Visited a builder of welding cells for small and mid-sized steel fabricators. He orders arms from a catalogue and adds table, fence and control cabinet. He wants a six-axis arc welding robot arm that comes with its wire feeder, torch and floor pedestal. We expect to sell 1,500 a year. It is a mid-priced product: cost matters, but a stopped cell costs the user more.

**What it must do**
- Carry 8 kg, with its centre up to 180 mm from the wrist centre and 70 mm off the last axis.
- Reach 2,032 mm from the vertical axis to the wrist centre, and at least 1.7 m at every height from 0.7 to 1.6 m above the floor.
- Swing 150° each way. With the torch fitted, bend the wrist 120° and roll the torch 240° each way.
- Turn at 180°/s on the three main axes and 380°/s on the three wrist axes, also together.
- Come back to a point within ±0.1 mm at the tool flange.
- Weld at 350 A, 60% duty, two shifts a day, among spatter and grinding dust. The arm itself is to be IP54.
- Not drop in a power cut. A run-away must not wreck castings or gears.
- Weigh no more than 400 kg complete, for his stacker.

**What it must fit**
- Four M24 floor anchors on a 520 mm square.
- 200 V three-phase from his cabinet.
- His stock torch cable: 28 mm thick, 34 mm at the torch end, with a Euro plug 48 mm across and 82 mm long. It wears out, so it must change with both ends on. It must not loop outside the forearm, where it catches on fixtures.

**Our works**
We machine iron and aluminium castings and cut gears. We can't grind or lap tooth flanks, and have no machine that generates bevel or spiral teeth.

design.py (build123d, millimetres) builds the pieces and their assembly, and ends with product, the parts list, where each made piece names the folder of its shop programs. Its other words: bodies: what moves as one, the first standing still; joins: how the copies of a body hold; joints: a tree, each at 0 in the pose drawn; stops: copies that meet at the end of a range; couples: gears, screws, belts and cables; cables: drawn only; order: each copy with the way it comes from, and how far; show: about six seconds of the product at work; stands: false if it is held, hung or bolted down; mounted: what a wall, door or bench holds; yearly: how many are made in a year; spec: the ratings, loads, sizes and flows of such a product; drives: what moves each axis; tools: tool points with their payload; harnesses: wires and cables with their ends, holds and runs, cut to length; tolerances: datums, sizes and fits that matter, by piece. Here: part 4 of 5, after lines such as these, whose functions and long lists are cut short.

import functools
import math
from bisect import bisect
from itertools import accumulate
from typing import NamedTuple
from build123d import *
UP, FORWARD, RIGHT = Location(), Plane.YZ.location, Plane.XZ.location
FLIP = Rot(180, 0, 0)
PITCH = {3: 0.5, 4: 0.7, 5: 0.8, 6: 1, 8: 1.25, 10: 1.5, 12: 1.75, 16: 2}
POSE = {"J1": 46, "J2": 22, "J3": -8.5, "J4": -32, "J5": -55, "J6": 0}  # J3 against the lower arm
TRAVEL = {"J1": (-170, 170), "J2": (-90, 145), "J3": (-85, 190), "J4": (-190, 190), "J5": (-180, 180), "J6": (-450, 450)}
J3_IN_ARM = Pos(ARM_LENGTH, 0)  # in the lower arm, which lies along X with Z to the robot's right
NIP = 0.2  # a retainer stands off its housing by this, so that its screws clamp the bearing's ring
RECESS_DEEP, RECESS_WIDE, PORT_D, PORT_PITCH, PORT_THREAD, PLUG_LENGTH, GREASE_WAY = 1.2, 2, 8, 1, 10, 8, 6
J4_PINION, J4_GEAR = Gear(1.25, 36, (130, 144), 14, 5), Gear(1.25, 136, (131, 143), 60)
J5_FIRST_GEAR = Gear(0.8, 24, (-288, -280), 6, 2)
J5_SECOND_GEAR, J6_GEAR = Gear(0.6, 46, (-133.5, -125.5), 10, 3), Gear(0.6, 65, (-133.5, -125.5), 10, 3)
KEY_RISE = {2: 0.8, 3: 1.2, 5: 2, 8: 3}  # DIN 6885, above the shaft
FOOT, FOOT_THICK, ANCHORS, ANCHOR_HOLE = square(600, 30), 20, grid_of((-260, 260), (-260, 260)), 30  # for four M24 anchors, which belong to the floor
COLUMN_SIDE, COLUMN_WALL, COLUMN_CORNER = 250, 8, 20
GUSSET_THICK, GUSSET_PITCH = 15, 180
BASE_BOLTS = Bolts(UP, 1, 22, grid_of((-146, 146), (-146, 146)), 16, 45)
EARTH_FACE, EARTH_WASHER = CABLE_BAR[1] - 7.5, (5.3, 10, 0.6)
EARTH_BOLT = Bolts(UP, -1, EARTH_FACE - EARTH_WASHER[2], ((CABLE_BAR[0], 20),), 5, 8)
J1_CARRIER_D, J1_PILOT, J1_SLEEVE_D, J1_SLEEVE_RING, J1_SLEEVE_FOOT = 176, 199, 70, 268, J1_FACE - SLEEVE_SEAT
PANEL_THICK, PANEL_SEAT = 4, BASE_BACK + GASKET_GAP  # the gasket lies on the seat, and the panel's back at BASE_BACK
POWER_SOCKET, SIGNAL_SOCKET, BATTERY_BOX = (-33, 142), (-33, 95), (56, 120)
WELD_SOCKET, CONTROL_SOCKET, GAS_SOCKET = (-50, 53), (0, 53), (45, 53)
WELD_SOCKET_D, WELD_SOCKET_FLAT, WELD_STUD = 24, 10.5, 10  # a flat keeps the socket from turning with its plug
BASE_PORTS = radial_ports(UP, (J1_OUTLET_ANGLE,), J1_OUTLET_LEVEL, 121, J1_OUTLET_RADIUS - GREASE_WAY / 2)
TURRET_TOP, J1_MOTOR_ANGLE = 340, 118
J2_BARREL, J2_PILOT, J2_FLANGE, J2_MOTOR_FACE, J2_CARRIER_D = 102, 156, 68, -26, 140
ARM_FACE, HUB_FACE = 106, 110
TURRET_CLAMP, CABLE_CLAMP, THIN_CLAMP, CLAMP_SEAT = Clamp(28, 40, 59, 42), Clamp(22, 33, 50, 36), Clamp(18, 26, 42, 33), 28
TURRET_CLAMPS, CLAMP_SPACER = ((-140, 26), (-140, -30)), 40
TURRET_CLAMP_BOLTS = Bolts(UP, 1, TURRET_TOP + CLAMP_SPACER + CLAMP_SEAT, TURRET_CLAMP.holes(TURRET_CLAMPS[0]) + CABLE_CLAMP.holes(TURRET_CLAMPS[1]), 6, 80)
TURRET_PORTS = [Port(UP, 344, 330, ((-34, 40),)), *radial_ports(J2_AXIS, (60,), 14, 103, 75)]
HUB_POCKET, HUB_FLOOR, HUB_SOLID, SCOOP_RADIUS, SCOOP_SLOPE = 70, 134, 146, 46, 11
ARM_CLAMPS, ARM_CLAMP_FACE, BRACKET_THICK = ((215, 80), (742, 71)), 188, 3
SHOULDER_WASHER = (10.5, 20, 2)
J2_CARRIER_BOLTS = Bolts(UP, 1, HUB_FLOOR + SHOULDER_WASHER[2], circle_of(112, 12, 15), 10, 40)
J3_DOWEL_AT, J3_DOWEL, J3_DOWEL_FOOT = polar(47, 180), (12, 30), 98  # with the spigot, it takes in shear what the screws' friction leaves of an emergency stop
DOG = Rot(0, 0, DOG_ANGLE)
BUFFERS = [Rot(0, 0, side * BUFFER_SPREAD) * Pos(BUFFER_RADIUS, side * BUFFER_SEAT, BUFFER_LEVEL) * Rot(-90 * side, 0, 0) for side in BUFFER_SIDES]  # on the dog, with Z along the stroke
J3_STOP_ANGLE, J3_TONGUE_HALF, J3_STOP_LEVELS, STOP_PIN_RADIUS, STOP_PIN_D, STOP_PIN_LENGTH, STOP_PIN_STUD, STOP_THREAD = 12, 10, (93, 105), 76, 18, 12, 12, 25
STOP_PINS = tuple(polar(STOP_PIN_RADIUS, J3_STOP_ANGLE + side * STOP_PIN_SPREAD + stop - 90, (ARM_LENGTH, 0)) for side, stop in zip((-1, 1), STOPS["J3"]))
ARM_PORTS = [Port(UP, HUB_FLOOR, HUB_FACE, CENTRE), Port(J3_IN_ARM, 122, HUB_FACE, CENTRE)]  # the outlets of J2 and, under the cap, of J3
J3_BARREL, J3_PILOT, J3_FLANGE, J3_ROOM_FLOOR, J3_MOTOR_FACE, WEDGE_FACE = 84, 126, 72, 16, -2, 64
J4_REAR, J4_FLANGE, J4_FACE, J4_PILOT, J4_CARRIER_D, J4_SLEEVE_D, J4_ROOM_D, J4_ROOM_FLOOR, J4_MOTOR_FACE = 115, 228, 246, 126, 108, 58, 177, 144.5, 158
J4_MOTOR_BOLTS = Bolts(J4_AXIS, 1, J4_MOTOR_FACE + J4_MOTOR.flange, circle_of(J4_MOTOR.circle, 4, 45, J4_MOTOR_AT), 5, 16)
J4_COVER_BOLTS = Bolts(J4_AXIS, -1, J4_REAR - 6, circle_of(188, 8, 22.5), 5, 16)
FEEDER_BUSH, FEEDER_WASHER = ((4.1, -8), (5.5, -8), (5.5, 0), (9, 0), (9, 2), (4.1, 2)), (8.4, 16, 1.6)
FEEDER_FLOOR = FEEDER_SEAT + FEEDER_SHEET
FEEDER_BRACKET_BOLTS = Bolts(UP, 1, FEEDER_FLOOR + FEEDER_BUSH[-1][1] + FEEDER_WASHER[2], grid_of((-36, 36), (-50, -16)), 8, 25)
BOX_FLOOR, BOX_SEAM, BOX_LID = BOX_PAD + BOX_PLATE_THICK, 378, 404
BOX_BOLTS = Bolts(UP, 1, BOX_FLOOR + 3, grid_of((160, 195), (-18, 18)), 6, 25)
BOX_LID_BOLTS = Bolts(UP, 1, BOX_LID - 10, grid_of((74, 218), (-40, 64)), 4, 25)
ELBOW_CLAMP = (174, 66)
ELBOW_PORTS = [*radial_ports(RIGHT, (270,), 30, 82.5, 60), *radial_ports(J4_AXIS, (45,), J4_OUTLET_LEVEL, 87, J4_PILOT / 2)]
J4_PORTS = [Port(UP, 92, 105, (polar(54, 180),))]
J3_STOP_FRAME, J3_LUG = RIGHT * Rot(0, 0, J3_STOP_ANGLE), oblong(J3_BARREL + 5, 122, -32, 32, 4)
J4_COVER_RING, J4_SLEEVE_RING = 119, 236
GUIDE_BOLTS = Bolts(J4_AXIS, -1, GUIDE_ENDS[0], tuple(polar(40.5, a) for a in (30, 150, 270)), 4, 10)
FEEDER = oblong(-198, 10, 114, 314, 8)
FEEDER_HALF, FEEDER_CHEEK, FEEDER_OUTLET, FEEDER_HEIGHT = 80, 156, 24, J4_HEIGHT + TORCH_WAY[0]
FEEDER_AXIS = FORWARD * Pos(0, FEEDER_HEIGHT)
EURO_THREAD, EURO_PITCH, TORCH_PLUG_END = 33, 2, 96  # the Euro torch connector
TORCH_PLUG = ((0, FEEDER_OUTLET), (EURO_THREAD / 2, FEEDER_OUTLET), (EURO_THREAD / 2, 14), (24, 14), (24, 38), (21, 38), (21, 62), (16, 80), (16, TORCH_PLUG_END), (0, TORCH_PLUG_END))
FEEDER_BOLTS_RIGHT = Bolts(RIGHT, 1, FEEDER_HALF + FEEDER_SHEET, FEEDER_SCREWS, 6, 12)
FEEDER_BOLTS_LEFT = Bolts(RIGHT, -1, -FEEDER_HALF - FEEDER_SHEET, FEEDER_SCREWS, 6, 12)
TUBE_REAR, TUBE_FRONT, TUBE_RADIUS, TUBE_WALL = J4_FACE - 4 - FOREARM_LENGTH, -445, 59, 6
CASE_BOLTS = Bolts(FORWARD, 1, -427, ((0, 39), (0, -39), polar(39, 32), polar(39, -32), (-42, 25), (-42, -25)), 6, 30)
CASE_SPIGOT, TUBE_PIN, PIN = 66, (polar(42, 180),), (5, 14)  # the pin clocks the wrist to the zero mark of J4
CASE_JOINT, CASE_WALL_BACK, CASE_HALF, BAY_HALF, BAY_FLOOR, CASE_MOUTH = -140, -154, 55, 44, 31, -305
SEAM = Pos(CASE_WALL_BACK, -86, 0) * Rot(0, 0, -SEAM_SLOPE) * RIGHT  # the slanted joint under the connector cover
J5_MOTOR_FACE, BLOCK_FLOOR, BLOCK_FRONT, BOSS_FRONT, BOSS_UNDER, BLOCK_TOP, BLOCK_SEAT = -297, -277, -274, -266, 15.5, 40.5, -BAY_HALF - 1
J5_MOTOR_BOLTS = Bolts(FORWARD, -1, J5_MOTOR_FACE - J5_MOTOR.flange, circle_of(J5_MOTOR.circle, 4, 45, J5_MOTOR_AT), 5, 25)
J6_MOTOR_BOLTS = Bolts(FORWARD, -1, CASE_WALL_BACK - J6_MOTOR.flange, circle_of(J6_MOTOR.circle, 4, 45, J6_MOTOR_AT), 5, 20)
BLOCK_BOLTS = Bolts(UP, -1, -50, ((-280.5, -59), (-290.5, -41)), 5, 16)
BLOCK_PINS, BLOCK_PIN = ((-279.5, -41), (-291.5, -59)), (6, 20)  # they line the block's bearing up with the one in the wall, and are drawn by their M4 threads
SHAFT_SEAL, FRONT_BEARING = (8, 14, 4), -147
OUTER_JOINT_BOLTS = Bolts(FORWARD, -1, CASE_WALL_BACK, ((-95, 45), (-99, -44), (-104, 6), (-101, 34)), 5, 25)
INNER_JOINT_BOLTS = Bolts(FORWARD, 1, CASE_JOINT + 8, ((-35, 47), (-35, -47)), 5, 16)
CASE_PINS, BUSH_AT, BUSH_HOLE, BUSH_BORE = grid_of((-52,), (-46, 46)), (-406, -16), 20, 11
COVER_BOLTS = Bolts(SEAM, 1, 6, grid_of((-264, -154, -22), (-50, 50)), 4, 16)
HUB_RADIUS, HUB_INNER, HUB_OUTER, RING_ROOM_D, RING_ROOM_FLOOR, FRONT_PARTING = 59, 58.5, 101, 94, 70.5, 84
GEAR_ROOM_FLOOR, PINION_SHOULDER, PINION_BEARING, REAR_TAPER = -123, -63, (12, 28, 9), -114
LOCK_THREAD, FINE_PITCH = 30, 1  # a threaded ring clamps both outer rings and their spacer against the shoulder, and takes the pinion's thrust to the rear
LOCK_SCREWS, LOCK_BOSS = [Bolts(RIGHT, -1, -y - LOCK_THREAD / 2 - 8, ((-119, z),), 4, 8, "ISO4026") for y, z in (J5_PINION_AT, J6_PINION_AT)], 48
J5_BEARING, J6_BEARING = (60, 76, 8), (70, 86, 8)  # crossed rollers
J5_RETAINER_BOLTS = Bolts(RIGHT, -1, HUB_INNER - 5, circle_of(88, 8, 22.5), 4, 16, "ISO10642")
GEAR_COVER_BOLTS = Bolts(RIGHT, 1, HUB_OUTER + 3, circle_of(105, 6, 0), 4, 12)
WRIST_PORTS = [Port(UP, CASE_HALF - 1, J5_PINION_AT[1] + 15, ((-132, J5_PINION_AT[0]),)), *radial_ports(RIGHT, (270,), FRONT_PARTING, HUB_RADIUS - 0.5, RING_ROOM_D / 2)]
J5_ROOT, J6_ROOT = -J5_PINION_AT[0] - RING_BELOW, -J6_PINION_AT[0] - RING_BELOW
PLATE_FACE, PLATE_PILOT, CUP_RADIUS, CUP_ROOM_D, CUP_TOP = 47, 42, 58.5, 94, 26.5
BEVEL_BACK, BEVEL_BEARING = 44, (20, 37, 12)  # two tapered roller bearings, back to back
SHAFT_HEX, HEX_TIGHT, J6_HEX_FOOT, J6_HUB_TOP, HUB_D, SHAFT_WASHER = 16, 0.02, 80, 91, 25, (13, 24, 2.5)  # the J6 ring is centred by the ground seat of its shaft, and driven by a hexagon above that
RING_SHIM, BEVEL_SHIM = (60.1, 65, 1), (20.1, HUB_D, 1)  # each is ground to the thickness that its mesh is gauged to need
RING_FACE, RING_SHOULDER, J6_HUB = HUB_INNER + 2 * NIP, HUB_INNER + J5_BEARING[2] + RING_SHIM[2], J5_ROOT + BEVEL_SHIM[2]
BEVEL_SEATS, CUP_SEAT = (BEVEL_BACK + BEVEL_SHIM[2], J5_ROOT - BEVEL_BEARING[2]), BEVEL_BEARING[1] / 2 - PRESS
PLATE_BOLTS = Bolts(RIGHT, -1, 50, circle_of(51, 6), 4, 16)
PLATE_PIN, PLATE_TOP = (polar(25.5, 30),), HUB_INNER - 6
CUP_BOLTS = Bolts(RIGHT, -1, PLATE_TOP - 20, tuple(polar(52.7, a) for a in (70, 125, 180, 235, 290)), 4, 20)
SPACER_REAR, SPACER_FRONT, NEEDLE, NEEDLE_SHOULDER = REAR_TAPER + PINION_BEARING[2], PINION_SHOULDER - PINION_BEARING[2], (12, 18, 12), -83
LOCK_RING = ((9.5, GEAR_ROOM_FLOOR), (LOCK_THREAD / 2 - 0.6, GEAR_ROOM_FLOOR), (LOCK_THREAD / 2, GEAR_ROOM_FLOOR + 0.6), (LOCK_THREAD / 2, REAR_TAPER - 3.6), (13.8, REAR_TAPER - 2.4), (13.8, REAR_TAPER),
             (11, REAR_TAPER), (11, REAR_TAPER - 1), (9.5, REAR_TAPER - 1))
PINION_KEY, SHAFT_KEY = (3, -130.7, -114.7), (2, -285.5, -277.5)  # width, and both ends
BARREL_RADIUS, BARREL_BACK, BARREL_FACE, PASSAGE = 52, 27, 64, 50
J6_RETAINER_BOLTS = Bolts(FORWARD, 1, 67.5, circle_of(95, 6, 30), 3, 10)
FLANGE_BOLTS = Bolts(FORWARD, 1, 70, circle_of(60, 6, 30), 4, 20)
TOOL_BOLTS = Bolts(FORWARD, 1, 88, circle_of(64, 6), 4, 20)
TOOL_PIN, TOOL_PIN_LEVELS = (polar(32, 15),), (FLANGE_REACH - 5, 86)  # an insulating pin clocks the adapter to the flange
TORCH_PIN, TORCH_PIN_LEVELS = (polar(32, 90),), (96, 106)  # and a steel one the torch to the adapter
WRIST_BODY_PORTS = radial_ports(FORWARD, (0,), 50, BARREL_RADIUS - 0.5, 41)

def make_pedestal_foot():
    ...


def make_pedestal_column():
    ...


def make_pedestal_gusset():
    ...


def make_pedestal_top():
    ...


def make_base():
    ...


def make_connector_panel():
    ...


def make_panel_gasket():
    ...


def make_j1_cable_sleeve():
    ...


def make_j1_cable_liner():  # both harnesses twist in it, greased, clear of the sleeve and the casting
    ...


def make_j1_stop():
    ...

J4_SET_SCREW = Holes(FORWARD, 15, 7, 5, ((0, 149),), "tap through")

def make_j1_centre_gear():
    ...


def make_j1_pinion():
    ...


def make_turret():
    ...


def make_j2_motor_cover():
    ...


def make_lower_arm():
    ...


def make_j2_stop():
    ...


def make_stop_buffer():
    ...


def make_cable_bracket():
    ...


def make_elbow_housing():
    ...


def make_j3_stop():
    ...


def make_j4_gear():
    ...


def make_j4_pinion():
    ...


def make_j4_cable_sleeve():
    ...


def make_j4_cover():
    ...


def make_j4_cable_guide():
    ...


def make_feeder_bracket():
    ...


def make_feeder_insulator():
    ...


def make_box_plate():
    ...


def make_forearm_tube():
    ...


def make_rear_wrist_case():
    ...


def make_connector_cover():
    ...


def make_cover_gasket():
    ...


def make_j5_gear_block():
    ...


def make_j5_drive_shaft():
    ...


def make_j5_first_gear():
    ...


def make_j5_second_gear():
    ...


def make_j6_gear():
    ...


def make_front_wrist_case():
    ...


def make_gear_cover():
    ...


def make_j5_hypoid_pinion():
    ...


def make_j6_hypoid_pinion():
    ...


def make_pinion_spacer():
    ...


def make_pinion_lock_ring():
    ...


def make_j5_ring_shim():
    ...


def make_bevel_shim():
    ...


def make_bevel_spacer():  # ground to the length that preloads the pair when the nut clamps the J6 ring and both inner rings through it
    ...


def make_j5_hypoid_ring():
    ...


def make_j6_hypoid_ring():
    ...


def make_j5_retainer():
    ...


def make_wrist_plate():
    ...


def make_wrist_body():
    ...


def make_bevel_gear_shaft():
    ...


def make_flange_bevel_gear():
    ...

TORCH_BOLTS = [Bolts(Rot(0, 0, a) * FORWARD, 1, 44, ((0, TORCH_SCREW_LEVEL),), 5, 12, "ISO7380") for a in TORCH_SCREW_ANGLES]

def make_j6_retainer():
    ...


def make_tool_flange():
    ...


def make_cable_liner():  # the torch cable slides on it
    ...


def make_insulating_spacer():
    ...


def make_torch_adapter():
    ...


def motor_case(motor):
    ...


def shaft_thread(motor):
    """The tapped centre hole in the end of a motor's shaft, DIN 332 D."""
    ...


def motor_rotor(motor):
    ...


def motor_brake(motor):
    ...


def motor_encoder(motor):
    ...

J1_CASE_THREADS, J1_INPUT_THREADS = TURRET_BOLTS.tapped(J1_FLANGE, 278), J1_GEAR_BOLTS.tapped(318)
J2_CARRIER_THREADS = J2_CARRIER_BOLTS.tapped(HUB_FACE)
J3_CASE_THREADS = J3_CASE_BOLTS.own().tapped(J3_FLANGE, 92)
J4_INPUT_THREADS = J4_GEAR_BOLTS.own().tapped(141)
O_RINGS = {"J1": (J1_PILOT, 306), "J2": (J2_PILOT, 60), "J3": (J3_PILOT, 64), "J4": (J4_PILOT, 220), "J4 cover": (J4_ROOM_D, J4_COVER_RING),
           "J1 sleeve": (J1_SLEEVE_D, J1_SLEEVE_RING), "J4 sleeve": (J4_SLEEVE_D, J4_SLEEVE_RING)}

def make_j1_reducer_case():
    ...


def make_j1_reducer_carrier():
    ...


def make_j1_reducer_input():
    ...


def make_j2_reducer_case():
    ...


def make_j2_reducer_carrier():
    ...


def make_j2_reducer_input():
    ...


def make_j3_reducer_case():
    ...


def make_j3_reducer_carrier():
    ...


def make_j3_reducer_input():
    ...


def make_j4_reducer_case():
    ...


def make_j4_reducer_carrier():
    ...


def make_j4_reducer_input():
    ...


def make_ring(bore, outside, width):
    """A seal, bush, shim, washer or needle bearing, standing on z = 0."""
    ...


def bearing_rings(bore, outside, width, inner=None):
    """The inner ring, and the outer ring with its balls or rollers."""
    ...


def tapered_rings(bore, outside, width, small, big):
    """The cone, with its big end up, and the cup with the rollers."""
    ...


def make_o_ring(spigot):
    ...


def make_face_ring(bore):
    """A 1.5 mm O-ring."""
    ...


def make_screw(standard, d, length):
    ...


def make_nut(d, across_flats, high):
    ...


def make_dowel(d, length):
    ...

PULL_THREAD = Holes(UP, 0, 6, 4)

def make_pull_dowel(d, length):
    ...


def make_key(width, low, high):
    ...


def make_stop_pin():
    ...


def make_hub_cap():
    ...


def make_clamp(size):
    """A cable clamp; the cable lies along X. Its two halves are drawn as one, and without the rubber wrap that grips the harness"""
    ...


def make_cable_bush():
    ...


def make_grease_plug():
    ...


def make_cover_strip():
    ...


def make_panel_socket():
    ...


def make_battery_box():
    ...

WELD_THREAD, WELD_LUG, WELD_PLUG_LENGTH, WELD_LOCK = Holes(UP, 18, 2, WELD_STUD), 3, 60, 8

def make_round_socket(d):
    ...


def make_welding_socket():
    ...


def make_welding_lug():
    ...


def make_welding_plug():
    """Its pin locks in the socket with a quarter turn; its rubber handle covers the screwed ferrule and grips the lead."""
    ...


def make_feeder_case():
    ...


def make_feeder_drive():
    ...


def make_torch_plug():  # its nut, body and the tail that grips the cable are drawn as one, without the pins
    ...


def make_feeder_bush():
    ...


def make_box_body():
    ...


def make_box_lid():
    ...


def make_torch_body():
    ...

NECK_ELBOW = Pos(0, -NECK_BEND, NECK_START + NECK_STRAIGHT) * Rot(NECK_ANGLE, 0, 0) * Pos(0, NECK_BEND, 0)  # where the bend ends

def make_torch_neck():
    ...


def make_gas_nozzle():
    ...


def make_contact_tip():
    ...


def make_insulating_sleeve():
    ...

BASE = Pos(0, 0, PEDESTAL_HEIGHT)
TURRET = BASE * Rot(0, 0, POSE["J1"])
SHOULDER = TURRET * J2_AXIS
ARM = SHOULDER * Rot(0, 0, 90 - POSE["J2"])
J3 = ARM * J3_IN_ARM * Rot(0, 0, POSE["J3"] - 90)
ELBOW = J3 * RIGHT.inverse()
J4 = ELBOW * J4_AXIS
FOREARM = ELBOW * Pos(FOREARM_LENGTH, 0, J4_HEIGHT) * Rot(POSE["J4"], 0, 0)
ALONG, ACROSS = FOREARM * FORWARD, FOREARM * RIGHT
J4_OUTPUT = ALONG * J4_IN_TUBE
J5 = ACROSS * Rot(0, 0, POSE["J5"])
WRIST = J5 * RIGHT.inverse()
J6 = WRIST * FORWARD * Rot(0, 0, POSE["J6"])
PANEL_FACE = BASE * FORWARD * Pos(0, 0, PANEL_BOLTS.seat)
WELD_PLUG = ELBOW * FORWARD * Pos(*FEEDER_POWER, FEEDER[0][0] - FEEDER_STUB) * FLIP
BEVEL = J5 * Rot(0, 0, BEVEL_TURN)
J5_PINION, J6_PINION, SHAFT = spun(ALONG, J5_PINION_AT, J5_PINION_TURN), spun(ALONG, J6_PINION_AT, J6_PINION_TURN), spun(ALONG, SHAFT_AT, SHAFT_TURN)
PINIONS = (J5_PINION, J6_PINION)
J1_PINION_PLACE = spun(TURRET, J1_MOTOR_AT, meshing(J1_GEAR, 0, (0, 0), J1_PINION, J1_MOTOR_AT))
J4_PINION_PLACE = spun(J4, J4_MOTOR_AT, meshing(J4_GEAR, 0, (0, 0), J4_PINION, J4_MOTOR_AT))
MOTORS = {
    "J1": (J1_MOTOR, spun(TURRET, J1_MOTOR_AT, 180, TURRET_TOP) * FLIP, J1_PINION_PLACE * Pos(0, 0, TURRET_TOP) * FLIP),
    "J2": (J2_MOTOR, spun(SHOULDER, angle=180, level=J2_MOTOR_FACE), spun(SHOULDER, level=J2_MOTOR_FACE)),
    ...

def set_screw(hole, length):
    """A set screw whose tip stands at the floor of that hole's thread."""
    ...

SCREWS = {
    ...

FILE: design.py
    "J4 set screw, thread lock": ("J4 rotor", J4_PINION_PLACE, set_screw(J4_SET_SCREW._replace(floor=J4_PINION.bore / 2 + KEY_RISE[5]), 6)),
    "J4 motor screw, thread lock": ("elbow", ELBOW, J4_MOTOR_BOLTS),
    "J4 cover screw": ("elbow", ELBOW, J4_COVER_BOLTS),
    "Cable guide screw, thread lock": ("elbow", ELBOW, GUIDE_BOLTS),
    "Feeder bracket screw, thread lock": ("elbow", ELBOW, FEEDER_BRACKET_BOLTS),
    "Feeder screw": ("elbow", ELBOW, FEEDER_BOLTS_RIGHT, FEEDER_BOLTS_LEFT),
    "Box screw": ("elbow", ELBOW, BOX_BOLTS),
    "Box lid screw": ("elbow", ELBOW, BOX_LID_BOLTS),
    "Rear case screw": ("forearm", FOREARM, CASE_BOLTS),
    "J6 motor screw, thread lock": ("forearm", FOREARM, J6_MOTOR_BOLTS),
    "J5 motor screw, thread lock": ("forearm", FOREARM, J5_MOTOR_BOLTS),
    "Gear block screw": ("forearm", FOREARM, BLOCK_BOLTS),
    "Outer joint screw": ("forearm", FOREARM, OUTER_JOINT_BOLTS),
    "Inner joint screw": ("forearm", FOREARM, INNER_JOINT_BOLTS),
    "Lock ring set screw, thread lock": ("forearm", FOREARM, *LOCK_SCREWS),
    "Connector cover screw": ("forearm", FOREARM, COVER_BOLTS),
    "J5 retainer screw, thread lock": ("forearm", FOREARM, J5_RETAINER_BOLTS),
    "Gear cover screw": ("forearm", FOREARM, GEAR_COVER_BOLTS),
    "Wrist plate screw": ("wrist", WRIST, PLATE_BOLTS),
    "Wrist body screw": ("wrist", WRIST, CUP_BOLTS),
    "J6 retainer screw": ("wrist", WRIST, J6_RETAINER_BOLTS),
    "Flange screw": ("flange", J6, FLANGE_BOLTS.own()),
    "Tool screw": ("flange", J6, TOOL_BOLTS.own()),
    "Torch screw": ("flange", J6, *TORCH_BOLTS),
}


def seats(name):
    _, link, *sets = SCREWS[name]
    return [link * bolts.frame * Pos(u, v, bolts.seat) * (UP if bolts.way > 0 else FLIP) for bolts in sets for u, v in bolts.spots]


def screws(name):
    bolts = SCREWS[name][2]
    return [seat * make_screw(bolts.standard, bolts.size, bolts.length) for seat in seats(name)]


# The O-rings that lie in recesses: the place of the face that covers each, with +Z into the recess, and its bore.
FACE_RINGS = {
    **{f"{axis} motor": (flange, motor.pilot) for axis, (motor, flange, _) in MOTORS.items() if not motor.pinion},
    "Gear cover": (ACROSS * Pos(0, 0, HUB_OUTER) * FLIP, RING_ROOM_D), "J5 retainer": (ACROSS * Pos(0, 0, HUB_INNER - NIP), J5_BEARING[1]),
    "Wrist plate": (J5 * Pos(0, 0, PLATE_FACE) * FLIP, CUP_ROOM_D), "J6 retainer": (WRIST * FORWARD * Pos(0, 0, BARREL_FACE + NIP) * FLIP, J6_BEARING[1]),
}
# J1 to J4 have one plug on the motor's side and one beyond the reducer, so that new grease drives the old out through it. In the wrist it goes from the spur gears
# through the tapered bearings to the rings and on to the bevels, with a plug in each room. The J5 gear block is packed when it is put together.
PLUGS = [(body_name, link * port.frame * Pos(u, v, port.mouth) * (UP if port.way() > 0 else FLIP))
         for body_name, link, ports in (("base", BASE, BASE_PORTS), ("turret", TURRET, TURRET_PORTS), ("lower arm", ARM, ARM_PORTS), ("elbow", ELBOW, ELBOW_PORTS), ("elbow", J4, J4_PORTS),
                                        ("forearm", FOREARM, WRIST_PORTS), ("wrist", WRIST, WRIST_BODY_PORTS)) for port in ports for u, v in port.spots]


def face_ring(name):
    place, bore = FACE_RINGS[name]
    return place * Pos(0, 0, RECESS_DEEP / 2) * make_face_ring(bore)


def motor_part(axis, make):
    motor, flange, rotor = MOTORS[axis]
    return (rotor if make is motor_rotor else flange) * make(motor)


def lift(level):
    return Pos(0, 0, level)


if __name__ == "__main__":
    gusset, bracket, spacer, lock_ring = make_pedestal_gusset(), make_cable_bracket(), make_pinion_spacer(), make_pinion_lock_ring()
    socket, clamp, bevel_shim = make_panel_socket(), make_clamp(CABLE_CLAMP), make_bevel_shim()
    buffer, stop_pin = make_stop_buffer(), make_stop_pin()
    taper, small, front, rear = tapered_rings(*PINION_BEARING, 15.5, 19), bearing_rings(*BEVEL_BEARING, 26.5), bearing_rings(8, 16, 5, 10.6), bearing_rings(6, 13, 5, 8.2)
    main, flange = bearing_rings(*J5_BEARING), bearing_rings(*J6_BEARING)
    key, pinion_nut, pin = make_key(*PINION_KEY), make_nut(10, 16, 5), make_dowel(*PIN)
    taper_seats = [pinion * seat for pinion in PINIONS for seat in (lift(SPACER_FRONT), lift(SPACER_REAR) * FLIP)]
    shaft_seats = [J5 * lift(level) for level in BEVEL_SEATS]
    assembly = Compound(children=[
        UP * make_pedestal_foot(),  # Pedestal foot-1
        lift(FOOT_THICK) * make_pedestal_column(),  # Pedestal column-1
        *[Rot(0, 0, a) * Pos(COLUMN_SIDE / 2, (s * GUSSET_PITCH + GUSSET_THICK) / 2, FOOT_THICK) * RIGHT * gusset for a in (0, 90, 180, 270) for s in (-1, 1)],  # Pedestal gusset
        BASE * make_pedestal_top(),  # Pedestal top-1
        BASE * make_base(),  # Base-1
        *[BASE * Pos(u, v, BASE_BOLTS.seat) * make_ring(17, 30, 3) for u, v in BASE_BOLTS.spots],  # Foot washer
        *screws("Foot screw"),  # Foot screw
        BASE * Pos(*EARTH_BOLT.spots[0], EARTH_BOLT.seat) * make_ring(*EARTH_WASHER),  # Earth lock washer-1
        *screws("Earth screw"),  # Earth screw
        *screws("Side plug, thread lock"),  # Side plug, thread lock
        BASE * FORWARD * make_connector_panel(),  # Connector panel-1
        BASE * FORWARD * make_panel_gasket(),  # Panel gasket-1
        *screws("Panel screw"),  # Panel screw
        *[PANEL_FACE * Pos(*spot) * socket for spot in (POWER_SOCKET, SIGNAL_SOCKET)],  # Panel socket
        PANEL_FACE * Pos(*BATTERY_BOX) * make_battery_box(),  # Battery box-1
        *screws("Socket screw"),  # Socket screw
        PANEL_FACE * Pos(*WELD_SOCKET) * make_welding_socket(),  # Welding socket-1
        PANEL_FACE * Pos(*WELD_SOCKET, WELD_THREAD.top) * make_welding_lug(),  # Welding lug-1
        *screws("Welding lug screw"),  # Welding lug screw
        PANEL_FACE * Pos(*CONTROL_SOCKET) * make_round_socket(20),  # Feeder socket-1
        PANEL_FACE * Pos(*GAS_SOCKET) * make_round_socket(12),  # Gas coupling-1
        PANEL_FACE * Pos(*WELD_SOCKET, PANEL_THICK) * make_nut(WELD_SOCKET_D, 30, 5),  # Welding socket nut-1
        PANEL_FACE * Pos(*CONTROL_SOCKET, PANEL_THICK) * make_nut(20, 24, 4),  # Feeder socket nut-1
        PANEL_FACE * Pos(*GAS_SOCKET, PANEL_THICK) * make_nut(12, 18, 6),  # Gas coupling nut-1
        BASE * make_j1_cable_sleeve(),  # J1 cable sleeve-1
        BASE * make_j1_cable_liner(),  # J1 cable liner-1
        BASE * lift(J1_SLEEVE_RING) * make_o_ring(J1_SLEEVE_D),  # J1 sleeve O-ring-1
        BASE * make_j1_reducer_carrier(),  # J1 reducer carrier-1
        TURRET * make_j1_reducer_case(),  # J1 reducer case-1
        TURRET * make_j1_reducer_input(),  # J1 reducer input-1
        TURRET * lift(O_RINGS["J1"][1]) * make_o_ring(J1_PILOT),  # J1 O-ring-1
        *screws("J1 carrier screw, thread lock"),  # J1 carrier screw, thread lock
        TURRET * make_j1_centre_gear(),  # J1 centre gear-1
        *screws("J1 gear screw, thread lock"),  # J1 gear screw, thread lock
        TURRET * make_turret(),  # Turret-1
        TURRET * lift(330) * make_ring(J1_SLEEVE_D, 85, 8),  # J1 seal-1
        TURRET * make_j1_stop(),  # J1 stop-1
        *screws("J1 stop screw"),  # J1 stop screw
        *screws("Turret screw"),  # Turret screw
        motor_part("J1", motor_case),  # J1 motor stator-1
        motor_part("J1", motor_rotor),  # J1 motor rotor-1
        motor_part("J1", motor_brake),  # J1 brake-1
        motor_part("J1", motor_encoder),  # J1 encoder-1
        face_ring("J1 motor"),  # J1 motor O-ring-1
        J1_PINION_PLACE * make_j1_pinion(),  # J1 pinion-1
        *screws("J1 set screw, thread lock"),  # J1 set screw, thread lock
        *screws("J1 motor screw, thread lock"),  # J1 motor screw, thread lock
        SHOULDER * make_j2_reducer_case(),  # J2 reducer case-1
        ARM * make_j2_reducer_carrier(),  # J2 reducer carrier-1
        SHOULDER * make_j2_reducer_input(),  # J2 reducer input-1
        SHOULDER * lift(O_RINGS["J2"][1]) * make_o_ring(J2_PILOT),  # J2 O-ring-1
        *screws("J2 case screw"),  # J2 case screw
        motor_part("J2", motor_case),  # J2 motor stator-1
        motor_part("J2", motor_rotor),  # J2 motor rotor-1
        motor_part("J2", motor_brake),  # J2 brake-1
        motor_part("J2", motor_encoder),  # J2 encoder-1
        face_ring("J2 motor"),  # J2 motor O-ring-1
        *screws("J2 draw bolt, thread lock"),  # J2 draw bolt, thread lock
        *screws("J2 motor screw, thread lock"),  # J2 motor screw, thread lock
        SHOULDER * make_j2_motor_cover(),  # J2 motor cover-1
        *screws("J2 cover screw"),  # J2 cover screw
        *[TURRET * Pos(*spot, TURRET_TOP) * make_ring(6.4, 15, CLAMP_SPACER) for spot in TURRET_CLAMP_BOLTS.spots],  # Clamp spacer
        TURRET * Pos(*TURRET_CLAMPS[0], TURRET_TOP + CLAMP_SPACER) * make_clamp(TURRET_CLAMP),  # Turret cable clamp-1
        *screws("Turret clamp screw"),  # Turret clamp screw
        ARM * make_lower_arm(),  # Lower arm-1
        ARM * DOG * make_j2_stop(),  # J2 stop-1
        *screws("J2 stop screw"),  # J2 stop screw
        *[ARM * DOG * seat * buffer for seat in BUFFERS],  # Stop buffer
        *screws("Buffer screw, thread lock"),  # Buffer screw, thread lock
        *[ARM * Pos(*spot, ARM_FACE) * stop_pin for spot in STOP_PINS],  # Stop pin
        ARM * J3_IN_ARM * Pos(*J3_DOWEL_AT, J3_DOWEL_FOOT) * make_dowel(*J3_DOWEL),  # J3 dowel-1
        *[ARM * Pos(u, v, HUB_FLOOR) * make_ring(*SHOULDER_WASHER) for u, v in J2_CARRIER_BOLTS.spots],  # Shoulder washer
        *screws("Shoulder screw"),  # Shoulder screw
        ARM * J3_IN_ARM * make_hub_cap(),  # Hub cap-1
        *[ARM * Pos(*spot, ARM_CLAMP_FACE) * bracket for spot in ARM_CLAMPS],  # Cable bracket
        *[ARM * Pos(*spot, ARM_CLAMP_FACE + BRACKET_THICK) * clamp for spot in ARM_CLAMPS],  # Cable clamp
        *screws("Arm clamp screw"),  # Arm clamp screw
        ARM * J3_IN_ARM * make_j3_reducer_carrier(),  # J3 reducer carrier-1
        J3 * make_j3_reducer_case(),  # J3 reducer case-1
        J3 * make_j3_reducer_input(),  # J3 reducer input-1
        J3 * lift(O_RINGS["J3"][1]) * make_o_ring(J3_PILOT),  # J3 O-ring-1
        *screws("J3 carrier screw"),  # J3 carrier screw
        ELBOW * make_elbow_housing(),  # Elbow housing-1
        *screws("J3 case screw"),  # J3 case screw
        ELBOW * J3_STOP_FRAME * make_j3_stop(),  # J3 stop-1
        *screws("J3 stop screw"),  # J3 stop screw
        motor_part("J3", motor_case),  # J3 motor stator-1
        motor_part("J3", motor_rotor),  # J3 motor rotor-1
        motor_part("J3", motor_brake),  # J3 brake-1
        motor_part("J3", motor_encoder),  # J3 encoder-1
        face_ring("J3 motor"),  # J3 motor O-ring-1
        *screws("J3 draw bolt, thread lock"),  # J3 draw bolt, thread lock
        *screws("J3 motor screw, thread lock"),  # J3 motor screw, thread lock
        J3 * Pos(*ELBOW_CLAMP, WEDGE_FACE) * clamp,  # Cable clamp-3
        TURRET * Pos(*TURRET_CLAMPS[1], TURRET_TOP + CLAMP_SPACER) * clamp,  # Cable clamp-4
        J3 * Pos(*ELBOW_CLAMP) * FLIP * make_clamp(THIN_CLAMP),  # Elbow cable clamp-1
        *screws("Elbow clamp screw"),  # Elbow clamp screw
        J4 * make_j4_reducer_case(),  # J4 reducer case-1
        J4_OUTPUT * make_j4_reducer_carrier(),  # J4 reducer carrier-1
        J4 * make_j4_reducer_input(),  # J4 reducer input-1
        J4 * lift(O_RINGS["J4"][1]) * make_o_ring(J4_PILOT),  # J4 O-ring-1
        *screws("J4 case screw"),  # J4 case screw
        J4_OUTPUT * make_j4_cable_sleeve(),  # J4 cable sleeve-1
        J4_OUTPUT * lift(J4_SLEEVE_RING) * make_o_ring(J4_SLEEVE_D),  # J4 sleeve O-ring-1
        ALONG * make_forearm_tube(),  # Forearm tube-1
        ALONG * Pos(*TUBE_PIN[0], TUBE_FRONT - PIN[1] / 2) * pin,  # Tube pin-1
        *screws("J4 carrier screw"),  # J4 carrier screw
        J4 * make_j4_gear(),  # J4 gear-1
        *screws("J4 gear screw, thread lock"),  # J4 gear screw, thread lock
        motor_part("J4", motor_case),  # J4 motor stator-1
        motor_part("J4", motor_rotor),  # J4 motor rotor-1
        motor_part("J4", motor_brake),  # J4 brake-1
        motor_part("J4", motor_encoder),  # J4 encoder-1
        face_ring("J4 motor"),  # J4 motor O-ring-1
        J4_PINION_PLACE * make_j4_pinion(),  # J4 pinion-1
        *screws("J4 set screw, thread lock"),  # J4 set screw, thread lock
        *screws("J4 motor screw, thread lock"),  # J4 motor screw, thread lock
        J4 * make_j4_cover(),  # J4 cover-1
        J4 * lift(97) * make_ring(J4_SLEEVE_D, 72, 8),  # J4 seal-1
        J4 * lift(J4_COVER_RING) * make_o_ring(J4_ROOM_D),  # J4 cover O-ring-1
        *screws("J4 cover screw"),  # J4 cover screw
        J4 * make_j4_cable_guide(),  # J4 cable guide-1
        *screws("Cable guide screw, thread lock"),  # Cable guide screw, thread lock
        ELBOW * make_feeder_insulator(),  # Feeder insulator-1
        ELBOW * make_feeder_bracket(),  # Feeder bracket-1
        *[ELBOW * Pos(u, v, FEEDER_FLOOR) * make_feeder_bush() for u, v in FEEDER_BRACKET_BOLTS.spots],  # Feeder bush
        *[ELBOW * Pos(u, v, FEEDER_BRACKET_BOLTS.seat - FEEDER_WASHER[2]) * make_ring(*FEEDER_WASHER) for u, v in FEEDER_BRACKET_BOLTS.spots],  # Feeder washer
        *screws("Feeder bracket screw, thread lock"),  # Feeder bracket screw, thread lock
        ELBOW * make_feeder_case(),  # Wire feeder case-1
        ELBOW * make_feeder_drive(),  # Wire feeder drive-1
        ELBOW * FEEDER_AXIS * make_torch_plug(),  # Torch plug-1
        WELD_PLUG * make_welding_plug(),  # Welding plug-1
        *screws("Feeder screw"),  # Feeder screw
        ELBOW * make_box_plate(),  # Box plate-1
        ELBOW * make_box_body(),  # Junction box-1
        *screws("Box screw"),  # Box screw
        ELBOW * make_box_lid(),  # Junction box lid-1
        *screws("Box lid screw"),  # Box lid screw
        FOREARM * make_rear_wrist_case(),  # Rear wrist case-1
        *screws("Rear case screw"),  # Rear case screw
        ACROSS * Pos(*BUSH_AT, BAY_FLOOR + 0.5) * make_cable_bush(),  # Cable bush-1
        motor_part("J6", motor_case),  # J6 motor stator-1
        motor_part("J6", motor_rotor),  # J6 motor rotor-1
        motor_part("J6", motor_brake),  # J6 brake-1
        motor_part("J6", motor_encoder),  # J6 encoder-1
        *screws("J6 motor screw, thread lock"),  # J6 motor screw, thread lock
        FOREARM * make_j5_gear_block(),  # J5 gear block-1
        *[FOREARM * Pos(*spot, BLOCK_SEAT - BLOCK_PIN[1] / 2) * make_pull_dowel(*BLOCK_PIN) for spot in BLOCK_PINS],  # Block pin
        SHAFT * make_j5_drive_shaft(),  # J5 drive shaft-1
        SHAFT * lift(FRONT_BEARING) * front[0],  # Shaft front bearing inner-1
        SHAFT * lift(FRONT_BEARING) * front[1],  # Shaft front bearing outer-1
        SHAFT * lift(BLOCK_FLOOR) * rear[0],  # Shaft rear bearing inner-1
        SHAFT * lift(BLOCK_FLOOR) * rear[1],  # Shaft rear bearing outer-1
        *[SHAFT * lift(level - SHAFT_SEAL[2]) * make_ring(*SHAFT_SEAL) for level in (FRONT_BEARING - 0.5, BOSS_FRONT)],  # Shaft seal
        *[pinion * Pos(J6_GEAR.bore / 2, 0, PINION_KEY[1]) * key for pinion in PINIONS],  # Gear key
        SHAFT * Pos(J5_FIRST_GEAR.bore / 2, 0, SHAFT_KEY[1]) * make_key(*SHAFT_KEY),  # Shaft key-1
        SHAFT * make_j5_first_gear(),  # J5 first gear-1
        SHAFT * lift(J5_FIRST_GEAR.levels[0] - 2.5) * make_nut(5, 8, 2.5),  # Shaft nut, thread lock-1
        motor_part("J5", motor_case),  # J5 motor stator-1
        motor_part("J5", motor_rotor),  # J5 motor rotor-1
        motor_part("J5", motor_brake),  # J5 brake-1
        motor_part("J5", motor_encoder),  # J5 encoder-1
        *screws("J5 motor screw, thread lock"),  # J5 motor screw, thread lock
        *screws("Gear block screw"),  # Gear block screw
        *[ALONG * Pos(*spot, CASE_JOINT - PIN[1] / 2) * pin for spot in CASE_PINS],  # Case pin
        FOREARM * make_front_wrist_case(),  # Front wrist case-1
        *screws("Outer joint screw"),  # Outer joint screw
        *screws("Inner joint screw"),  # Inner joint screw
        FOREARM * SEAM * make_connector_cover(),  # Connector cover-1
        FOREARM * SEAM * make_cover_gasket(),  # Cover gasket-1
        FOREARM * SEAM * make_cover_strip(),  # Cover seal strip-1
        *screws("Connector cover screw"),  # Connector cover screw
        J5_PINION * make_j5_hypoid_pinion(),  # J5 hypoid pinion-1
        J6_PINION * make_j6_hypoid_pinion(),  # J6 hypoid pinion-1
        *[pinion * lock_ring for pinion in PINIONS],  # Pinion lock ring
        *screws("Lock ring set screw, thread lock"),  # Lock ring set screw, thread lock
        *[seat * taper[0] for seat in taper_seats],  # Tapered roller bearing inner
        *[seat * taper[1] for seat in taper_seats],  # Tapered roller bearing outer
        *[pinion * spacer for pinion in PINIONS],  # Pinion spacer
        *[pinion * lift(NEEDLE_SHOULDER - NEEDLE[2]) * make_ring(NEEDLE[0] + 0.03, *NEEDLE[1:]) for pinion in PINIONS],  # Needle bearing
        J5_PINION * make_j5_second_gear(),  # J5 second gear-1
        J6_PINION * make_j6_gear(),  # J6 gear-1
        *[pinion * lift(J6_GEAR.levels[0] - 5) * pinion_nut for pinion in PINIONS],  # Pinion nut, thread lock
        J5 * lift(HUB_INNER) * main[0],  # J5 main bearing inner-1
        ACROSS * lift(HUB_INNER) * main[1],  # J5 main bearing outer-1
        ACROSS * make_j5_retainer(),  # J5 retainer-1
        face_ring("J5 retainer"),  # J5 retainer O-ring-1
        ACROSS * lift(HUB_INNER - 5) * make_ring(65, 73, 3.5),  # J5 seal-1
        *screws("J5 retainer screw, thread lock"),  # J5 retainer screw, thread lock
        J5 * make_j5_hypoid_ring(),  # J5 hypoid ring-1
        J5 * lift(RING_SHOULDER - RING_SHIM[2]) * make_j5_ring_shim(),  # J5 ring shim-1
        J5 * make_wrist_plate(),  # Wrist plate-1
        J5 * Pos(*PLATE_PIN[0], RING_FACE - PIN[1] / 2) * pin,  # Plate pin-1
        face_ring("Wrist plate"),  # Wrist plate O-ring-1
        *screws("Wrist plate screw"),  # Wrist plate screw
        *[seat * small[0] for seat in shaft_seats],  # Bevel bearing inner
        *[seat * small[1] for seat in shaft_seats],  # Bevel bearing outer
        BEVEL * make_bevel_gear_shaft(),  # Bevel gear shaft-1
        BEVEL * make_bevel_spacer(),  # Bevel spacer-1
        *[BEVEL * lift(level) * bevel_shim for level in (BEVEL_BACK, J5_ROOT)],  # Bevel shim
        BEVEL * make_j6_hypoid_ring(),  # J6 hypoid ring-1

        BEVEL * lift(J6_HUB_TOP) * make_ring(*SHAFT_WASHER),  # Bevel shaft washer-1
        BEVEL * lift(J6_HUB_TOP + SHAFT_WASHER[2]) * make_nut(12, 18, 6),  # Bevel shaft nut, thread lock-1
        ACROSS * make_gear_cover(),  # Gear cover-1
        face_ring("Gear cover"),  # Gear cover O-ring-1
        *[place * make_grease_plug() for _, place in PLUGS],  # Grease plug
        *screws("Gear cover screw"),  # Gear cover screw
        WRIST * make_wrist_body(),  # Wrist body-1
        *screws("Wrist body screw"),  # Wrist body screw
        J6 * lift(30) * make_ring(53, 58, 3),  # J6 rear seal-1
        J6 * make_flange_bevel_gear(),  # Flange bevel gear-1
        J6 * lift(BARREL_FACE - J6_BEARING[2]) * flange[0],  # J6 bearing inner-1
        J6 * lift(BARREL_FACE - J6_BEARING[2]) * flange[1],  # J6 bearing outer-1
        WRIST * FORWARD * make_j6_retainer(),  # J6 retainer-1
        face_ring("J6 retainer"),  # J6 retainer O-ring-1
        J6 * lift(66) * make_ring(75, 83, 5),  # J6 front seal-1
        *screws("J6 retainer screw"),  # J6 retainer screw
        J6 * make_tool_flange(),  # Tool flange-1
        *screws("Flange screw"),  # Flange screw
        J6 * Pos(*TOOL_PIN[0], TOOL_PIN_LEVELS[0]) * make_dowel(4, TOOL_PIN_LEVELS[1] - TOOL_PIN_LEVELS[0]),  # Tool pin-1
        J6 * Pos(*TORCH_PIN[0], TORCH_PIN_LEVELS[0]) * make_dowel(4, TORCH_PIN_LEVELS[1] - TORCH_PIN_LEVELS[0]),  # Torch pin-1
        J6 * make_cable_liner(),  # Cable liner-1
        J6 * make_insulating_spacer(),  # Insulating spacer-1
        J6 * make_torch_adapter(),  # Torch adapter-1
        *[J6 * Pos(u, v, TOOL_BOLTS.seat) * make_insulating_sleeve() for u, v in TOOL_BOLTS.spots],  # Insulating sleeve
        *screws("Tool screw"),  # Tool screw
        J6 * make_torch_body(),  # Torch shock sensor-1
        J6 * make_torch_neck(),  # Torch neck-1
        J6 * NECK_ELBOW * make_contact_tip(),  # Contact tip-1
        J6 * NECK_ELBOW * make_gas_nozzle(),  # Gas nozzle-1
        *screws("Torch screw"),  # Torch screw
    ])


# ---- The product ----
def point(place, x=0, y=0, z=0):
    return [round(v, 3) for v in (place * Pos(x, y, z)).position]


def toward(place, x=0, y=0, z=1):
    return [round(v, 6) for v in ((place * Pos(x, y, z)).position - place.position).normalized()]


def copies(name, count=None):
    return [f"{name}-{k + 1}" for k in range(count or len(seats(name)))]


def one(*names):
    return [f"{name}-1" for name in names]


def made(name, material, finish, **more):
    return {name: {"folder": name.lower().replace(" ", "_"), "material": material, "finish": finish, **more}}


def bought(name, as_sold, finish=None, grams=None, material=None, **more):
    return {name: {"bought": as_sold, **{key: value for key, value in dict(finish=finish, grams=grams, material=material).items() if value}, **more}}


def threads_of(*sets):
    return [{"male": False, "d": holes.d, "pitch": PITCH[holes.d], "from": point(holes.frame, u, v, holes.top), "to": point(holes.frame, u, v, holes.floor)} for holes in sets for u, v in holes.spots]


def stud(d, pitch, start, end):
    return [{"male": True, "d": d, "pitch": pitch, "from": [0, 0, start], "to": [0, 0, end]}]


def servo(axis, rating, brake, grams):
    """The J5 and J6 motors come with the pinion cut on the shaft"""
    motor, name = MOTORS[axis][0], f"AC servo motor {rating} 200 V with {brake} N m brake and absolute encoder"
    centre = {} if motor.pinion else {"threads": threads_of(shaft_thread(motor))}
    return {**bought(f"{axis} motor stator", name, "black paint", round(0.6 * grams), "steel"), **bought(f"{axis} motor rotor", name, "steel", round(0.22 * grams), "steel", **centre),
            **bought(f"{axis} brake", name, "zinc steel", round(0.13 * grams), "steel"), **bought(f"{axis} encoder", name, "#c8202a plastic", round(0.05 * grams), "PBT-GF30")}


def reducer(axis, name, grams, **threads):
    """Ratio, rating and outside are those of the named size; spigots and screw circles are made to order"""
    return {key: value for part, share in (("case", 0.36), ("carrier", 0.61), ("input", 0.03))
            for key, value in bought(f"{axis} reducer {part}", name, "blackened steel" if part == "case" else "steel", round(share * grams), "steel", **({"threads": threads_of(threads[part])} if part in threads else {})).items()}


def bearing(name, as_sold, grams=None):
    more = dict(finish="steel", material="bearing steel 100Cr6") if grams else {}
    return {**bought(f"{name} inner", as_sold, grams=grams and round(0.4 * grams), **more), **bought(f"{name} outer", as_sold, grams=grams and round(0.6 * grams), **more)}


def seal(name, size, grams):
    return bought(name, f"radial shaft seal {size} NBR", "black rubber", grams, "rubber NBR")


YELLOW, DARK, BLACK, GREY = "#f2c511 paint", "#34383e paint", "#17181b paint", "#3d4146 paint"
A356, GEAR_STEEL, S235 = "aluminium A356", "case-hardening steel 16MnCr5", "mild steel S235"
RING_STEEL = "wear steel 450 HB"
FEEDER_NAME, BOX_NAME, TORCH_NAME = "four-roll wire feeder 24 V 80 W with gas valve and encoder", "die-cast junction box 160 x 120 x 90 with gland", "robot MIG torch 350 A, 22 degree neck, with 24 V shock sensor"
PIECES = {
    **made("Pedestal foot", S235, GREY), **made("Pedestal column", S235, GREY), **made("Pedestal gusset", S235, GREY), **made("Pedestal top", S235, GREY),
    **made("Base", "cast iron", DARK), **made("Connector panel", S235, BLACK), **made("Panel gasket", "rubber NBR", "black rubber"), **made("J1 cable sleeve", "steel C45", "steel"),
    **made("Turret", "ductile iron", YELLOW), **made("J2 motor cover", A356, BLACK), **made("Lower arm", A356, YELLOW), **made("Cable bracket", "steel DC01", BLACK),
    **made("Elbow housing", A356, YELLOW), **made("J4 cable sleeve", "steel C45", "steel"), **made("J4 cover", "aluminium 6061-T6", "#1b1c1f anodised"),
    **made("Feeder bracket", S235, BLACK), **made("Box plate", "aluminium 5052-H32", BLACK), **made("Forearm tube", A356, YELLOW),
    **made("Rear wrist case", A356, YELLOW), **made("Connector cover", A356, YELLOW), **made("J5 gear block", "aluminium 6061-T6", "aluminium"),
    **made("Front wrist case", A356, DARK), **made("Gear cover", "aluminium 6061-T6", DARK), **made("Wrist body", A356, DARK), **made("Wrist plate", "steel C45", "blackened steel"),
    **made("J1 centre gear", GEAR_STEEL, "steel"), **made("J1 pinion", GEAR_STEEL, "steel"), **made("J4 gear", "alloy steel 42CrMo4", "steel"),
    **{key: value for name in ("J4 pinion", "J5 first gear", "J5 second gear", "J6 gear", "J5 drive shaft", "J5 hypoid pinion", "J6 hypoid pinion") for key, value in made(name, GEAR_STEEL, "steel").items()},
    **made("J5 hypoid ring", RING_STEEL, "steel"), **made("J6 hypoid ring", RING_STEEL, "steel"), **made("Bevel gear shaft", GEAR_STEEL, "steel"), **made("Flange bevel gear", GEAR_STEEL, "steel"),
    **made("Pinion spacer", "steel C45", "steel"), **made("Pinion lock ring", "steel C45", "blackened steel", threads=stud(LOCK_THREAD, FINE_PITCH, LOCK_RING[0][1], LOCK_RING[3][1])), **made("J5 retainer", "steel C45", "blackened steel"), **made("J6 retainer", "steel C45", "blackened steel"),
    **made("Tool flange", "alloy steel 42CrMo4", "blackened steel"), **made("Insulating spacer", "phenolic laminate", "black plastic"), **made("Torch adapter", "aluminium 6061-T6", "#1b1c1f anodised"),
    **made("J5 ring shim", "steel C45", "steel"), **made("Bevel shim", "steel C45", "steel"), **made("Bevel spacer", "steel C45", "steel"), **made("Cable liner", "acetal (POM)", "black plastic"), **made("Cover gasket", "rubber NBR", "black rubber"),
    **made("J1 stop", S235, "blackened steel"), **made("J3 stop", S235, "blackened steel"), **made("J1 cable liner", "acetal (POM)", "black plastic"), **made("J4 cable guide", "acetal (POM)", "black plastic"),
    **made("J2 stop", "steel C45", "blackened steel"), **made("Stop buffer", S235, "blackened steel"), **made("Feeder insulator", "phenolic laminate", "black plastic"),
    **servo("J1", "1 kW 4 N m 5000 rpm J1", 8, 4800), **servo("J2", "2.7 kW 12 N m 4000 rpm", 20, 11500), **servo("J3", "1 kW 4 N m 5000 rpm J3", 4, 4500),
    **servo("J4", "400 W 1.3 N m 6000 rpm", 1.3, 1600), **servo("J5", "200 W 0.64 N m 6500 rpm J5", 1.3, 1200), **servo("J6", "200 W 0.64 N m 6500 rpm J6", 1.3, 1200),
    **reducer("J1", "hollow cycloidal reducer RV-100C 36.75:1 with main bearings", 19500, case=J1_CASE_THREADS, input=J1_INPUT_THREADS),
    **reducer("J2", "cycloidal reducer RV-100N 102.17:1 with main bearings", 13900, carrier=J2_CARRIER_THREADS),
    **reducer("J3", "cycloidal reducer RV-42N 126:1 with main bearings", 6300, case=J3_CASE_THREADS),
    **reducer("J4", "hollow cycloidal reducer 17:1, 58 bore, with crossed roller bearing", 4200, input=J4_INPUT_THREADS),
    **bearing("Shaft front bearing", "BEARING 688"), **bearing("Shaft rear bearing", "BEARING 686"), **bearing("Bevel bearing", "tapered roller bearing 32904 20 x 37 x 12", 56),
    # The small tapered roller bearing and the three thin seals of the wrist are made to order, not stock sizes
    **bearing("Tapered roller bearing", "tapered roller bearing 12 x 28 x 9", 26), **bearing("J5 main bearing", "crossed roller bearing RA6008 60 x 76 x 8", 90), **bearing("J6 bearing", "crossed roller bearing RA7008 70 x 86 x 8", 100),
    **bought("Needle bearing", "drawn cup needle bearing HK1212", "steel", 10, "bearing steel 100Cr6"),
    **seal("J1 seal", "70 x 85 x 8", 30), **seal("J4 seal", "58 x 72 x 8", 24), **seal("Shaft seal", "8 x 14 x 4", 2), **seal("J5 seal", "65 x 73 x 3.5", 7), **seal("J6 rear seal", "53 x 58 x 3", 3), **seal("J6 front seal", "75 x 83 x 5", 10),
    **{f"{name} O-ring": {"bought": f"ORING {d - 3}x2"} for name, (d, _) in O_RINGS.items()},
    **{f"{name} O-ring": {"bought": f"ORING {d}x1.5"} for name, (_, d) in FACE_RINGS.items()},
    **bought("Grease plug", "taper plug DIN 906 M8x1", "blackened steel", 2.5, "steel", threads=stud(PORT_D, PORT_PITCH, 0, -PLUG_LENGTH)),
    **bought("Cover seal strip", "self-adhesive EPDM foam strip 4 x 3", "black rubber", 0.4, "foam"), **bought("Shoulder washer", "ISO7089 M10"),
    **{name: {"bought": f"{bolts.standard} M{bolts.size}x{bolts.length}", "finish": "blackened steel"} for name, (_, _, bolts, *_) in SCREWS.items()},
    **bought("Earth lock washer", "serrated lock washer DIN 6798 A 5.3", "zinc steel", 0.3, "spring steel"),
    **bought("Foot washer", "ISO7089 M16"), **bought("Shaft nut, thread lock", "ISO4035 M5"), **bought("Pinion nut, thread lock", "ISO4035 M10x1"), **bought("Bevel shaft nut, thread lock", "ISO4035 M12x1"),
    **{name: {"bought": "ISO2338 5x14"} for name in ("Case pin", "Tube pin", "Plate pin")}, **bought("J3 dowel", "ISO2338 12x30"), **bought("Torch pin", "ISO2338 4x10"),
    **bought("Tool pin", "insulating dowel 4 x 16 of glass laminate", "black plastic", 0.4, "phenolic laminate"), **bought("Bevel shaft washer", "ISO7089 M12"),
    **bought("Block pin", "parallel pin with internal thread M4, ISO 8735 A 6 x 20", "steel", 3.8, "bearing steel 100Cr6", threads=threads_of(PULL_THREAD)),
    **bought("Lock ring set screw, thread lock", "brass-tipped set screw M4 x 8", "blackened steel", 0.6, "steel", threads=stud(4, PITCH[4], 0, -8)),
    **bought("Gear key", "parallel key DIN 6885 A 3 x 3 x 16", "steel", 1.1, "steel C45"), **bought("Shaft key", "parallel key DIN 6885 A 2 x 2 x 8", "steel", 0.25, "steel C45"),
    # The two panel sockets are one housing, with an insert of 40 contacts (16 A, 500 V, 4 mm2) for power and one of 72 (10 A, 250 V) for signals
    **bought("Panel socket", "heavy-duty panel socket size 16B", "grey paint", 230, "aluminium A380"), **bought("Battery box", "encoder battery box with four C cells, 6 V, and a 0.5 A fuse", "black plastic", 360, "ABS"),
    **bought("Welding socket", "welding panel socket 70 mm2 400 A, insulated", "black plastic", 110, "brass C360", threads=stud(WELD_SOCKET_D, 1.5, 0, 18) + threads_of(WELD_THREAD)),
    **bought("Welding lug", "crimped tubular cable lug 70 mm2 M10, angled 90 degrees", "copper", 50, "copper"), **bought("Welding plug", "welding cable plug 70 mm2 400 A with rubber handle, EN 60974-12", "black rubber", 140, "brass C360"),
    **bought("Feeder socket", "M17 panel socket, 12 pins", "nickel", 40, "brass C360", threads=stud(20, 1.5, 0, 18)), **bought("Gas coupling", "bulkhead gas coupling for 6 mm hose", "brass", 25, "brass C360", threads=stud(12, 1, 0, 18)),
    **bought("Welding socket nut", "lock nut M24x1.5", "brass", 14, "brass C360", threads=[{**stud(24, 1.5, 0, 5)[0], "male": False}]),
    **bought("Feeder socket nut", "lock nut M20x1.5", "nickel", 7, "brass C360", threads=[{**stud(20, 1.5, 0, 4)[0], "male": False}]), **bought("Gas coupling nut", "ISO4035 M12x1"),
    **bought("Stop pin", "hardened stop pin 18 x 12 with a hexagon socket, M12 stud", "blackened steel", 42, "steel", threads=stud(STOP_PIN_STUD, PITCH[STOP_PIN_STUD], 0, STOP_THREAD)),
    **bought("Hub cap", "push-in cap for a 50 hole", "#f2c511 plastic", 8, "LDPE"),
    **bought("Turret cable clamp", "cable clamp DIN 3015, 28 bore", "black plastic", 28, "PA6"), **bought("Cable clamp", "cable clamp DIN 3015, 22 bore", "black plastic", 32, "PA6"),
    **bought("Elbow cable clamp", "cable clamp DIN 3015, 18 bore", "black plastic", 36, "PA6"), **bought("Clamp spacer", "spacer sleeve 6.4 x 15 x 40", "zinc steel", 45, "steel"),
    **bought("Cable bush", "split strain-relief bush for a 20 hole, 11 bore", "black plastic", 3, "PA6"),
    **bought("Wire feeder case", FEEDER_NAME, BLACK, 2400, "steel", threads=threads_of(*[bolts.tapped(bolts.way * FEEDER_HALF, bolts.way * (FEEDER_HALF - 12)) for bolts in (FEEDER_BOLTS_RIGHT, FEEDER_BOLTS_LEFT)])),
    **bought("Wire feeder drive", FEEDER_NAME, "black plastic", 3400, "steel",
             threads=[{"male": True, "d": EURO_THREAD, "pitch": EURO_PITCH, "from": point(FEEDER_AXIS, z=FEEDER[1][0] + 3), "to": point(FEEDER_AXIS, z=FEEDER_OUTLET)}]),
    **bought("Torch plug", "Euro connector plug of the torch cable, EN 60974-12", "black plastic", 220, "brass C360", threads=[{**stud(EURO_THREAD, EURO_PITCH, TORCH_PLUG[2][1], FEEDER_OUTLET)[0], "male": False}]),
    **bought("Feeder bush", "insulating shoulder bush M8 x 8 of glass laminate", "black plastic", 1.3, "phenolic laminate"), **bought("Feeder washer", "ISO7089 M8"),
    **bought("Junction box", BOX_NAME, "#8a8880 paint", 620, "aluminium A380", threads=threads_of(BOX_LID_BOLTS.tapped(BOX_SEAM))), **bought("Junction box lid", BOX_NAME + ", lid", "#8a8880 paint", 280, "aluminium A380"),
    **bought("Insulating sleeve", "insulating shoulder sleeve M4 x 12", "black plastic", 0.3, "phenolic laminate"),
    **bought("Torch shock sensor", TORCH_NAME, "#1b1c1f anodised", 1500, "aluminium 6061-T6"), **bought("Torch neck", TORCH_NAME, "chrome", 620, "brass C360"),
    **bought("Contact tip", TORCH_NAME, "copper", 12, "copper"), **bought("Gas nozzle", TORCH_NAME, "copper", 90, "copper"),
}


def fixed_motor(axis):
    return one(f"{axis} motor stator", f"{axis} brake", f"{axis} encoder")


def whole_motor(axis):
    return fixed_motor(axis) + one(f"{axis} motor rotor")


def whole_reducer(axis):
    return one(f"{axis} reducer case", f"{axis} reducer carrier", f"{axis} reducer input")


def rings(name, k=1):
    return [f"{name} inner-{k}", f"{name} outer-{k}"]


BODIES = {
    "base": [],
    "turret": one("Turret", "J1 reducer case", "J1 O-ring", "J1 seal", "J1 stop", "J2 reducer case", "J2 O-ring", "J2 motor cover", "J1 motor O-ring", "J2 motor O-ring") + fixed_motor("J1") + fixed_motor("J2")
    + ["Turret cable clamp-1", "Cable clamp-4"] + copies("Clamp spacer", 4),
    "lower arm": one("Lower arm", "J2 reducer carrier", "J3 reducer carrier", "Hub cap") + copies("Cable bracket", 2) + copies("Cable clamp", 2) + copies("Shoulder washer", len(J2_CARRIER_BOLTS.spots))
    + copies("Stop buffer", len(BUFFERS)) + copies("Stop pin", len(STOP_PINS)) + one("J3 dowel", "J2 stop"),
    "elbow": one("Elbow housing", "J3 stop", "J3 reducer case", "J3 O-ring", "J4 reducer case", "J4 O-ring", "J4 cover", "J4 seal", "J4 cover O-ring", "Feeder bracket", "Wire feeder case", "Wire feeder drive",
                 "Box plate", "Junction box", "Junction box lid", "Elbow cable clamp", "J3 motor O-ring", "J4 motor O-ring", "J4 cable guide", "Welding plug", "Torch plug", "Feeder insulator") + ["Cable clamp-3"]
    + fixed_motor("J3") + fixed_motor("J4") + copies("Feeder bush", 4) + copies("Feeder washer", 4),
    "forearm": one("Forearm tube", "J4 reducer carrier", "J4 cable sleeve", "Rear wrist case", "Connector cover", "J5 gear block", "Shaft front bearing outer", "Shaft rear bearing outer", "Tube pin", "Front wrist case",
                   "J5 main bearing outer", "J5 retainer", "J5 seal", "Gear cover", "Gear cover O-ring", "Cable bush", "J4 sleeve O-ring", "J5 retainer O-ring", "Cover gasket", "Cover seal strip") + fixed_motor("J5") + fixed_motor("J6")
    + copies("Shaft seal", 2) + copies("Pinion lock ring", 2) + copies("Block pin", 2) + copies("Case pin", 2) + copies("Pinion spacer", 2) + copies("Needle bearing", 2) + copies("Tapered roller bearing outer", 4),
    "wrist": one("Wrist body", "Wrist plate", "Plate pin", "J5 hypoid ring", "J5 main bearing inner", "J6 rear seal", "J6 bearing outer", "J6 retainer", "J6 front seal", "J5 ring shim", "Wrist plate O-ring", "J6 retainer O-ring")
    + copies("Bevel bearing outer", 2),
    "flange": one("Tool flange", "Flange bevel gear", "J6 bearing inner", "Tool pin", "Torch pin", "Cable liner", "Insulating spacer", "Torch adapter", "Torch shock sensor", "Torch neck", "Contact tip", "Gas nozzle") + copies("Insulating sleeve", 6),
    "J1 centre gear": one("J1 centre gear", "J1 reducer input"),
    "J1 rotor": one("J1 motor rotor", "J1 pinion"),
    "J2 rotor": one("J2 motor rotor", "J2 reducer input"),
    "J3 rotor": one("J3 motor rotor", "J3 reducer input"),
    "J4 gear": one("J4 gear", "J4 reducer input"),
    "J4 rotor": one("J4 motor rotor", "J4 pinion"),
    "J5 pinion": one("J5 hypoid pinion", "J5 second gear", "Gear key", "Pinion nut, thread lock") + copies("Tapered roller bearing inner", 2),
    "J5 shaft": one("J5 drive shaft", "J5 first gear", "Shaft nut, thread lock", "Shaft front bearing inner", "Shaft rear bearing inner", "Shaft key"),
    "J5 rotor": one("J5 motor rotor"),
    "J6 bevel": one("Bevel gear shaft", "J6 hypoid ring", "Bevel shaft washer", "Bevel shaft nut, thread lock", "Bevel spacer") + copies("Bevel bearing inner", 2) + copies("Bevel shim", 2),
    "J6 pinion": one("J6 hypoid pinion", "J6 gear") + ["Gear key-2", "Pinion nut, thread lock-2", "Tapered roller bearing inner-3", "Tapered roller bearing inner-4"],
    "J6 rotor": one("J6 motor rotor"),
}
for screw_name, (body_name, *_) in SCREWS.items():
    BODIES[body_name] += copies(screw_name)
for plug_name, (body_name, _) in zip(copies("Grease plug", len(PLUGS)), PLUGS):
    BODIES[body_name].append(plug_name)


def hinge(name, on, moves, place, level=0, way=1):
    limits = {"range": [end - POSE[name] for end in TRAVEL[name]]} if name in TRAVEL else {}
    return {"name": name, "type": "hinge", "on": on, "moves": moves, "at": point(place, z=level), "axis": toward(place, z=way), **limits}


def spindle(name, on, place, level):
    return hinge(name, on, name, place, level)


def geared(follows, drive, ratio, follower, driver, **more):
    return {"follows": follows, "drive": drive, "ratio": ratio, "between": one(follower, driver), **more}


def drive(axis, rated, peak, speed, **more):
    return {"joint": axis, "by": one(f"{axis} motor stator", f"{axis} motor rotor"), "rated": rated, "peak": peak, "speed": speed, "brake": True, **more}
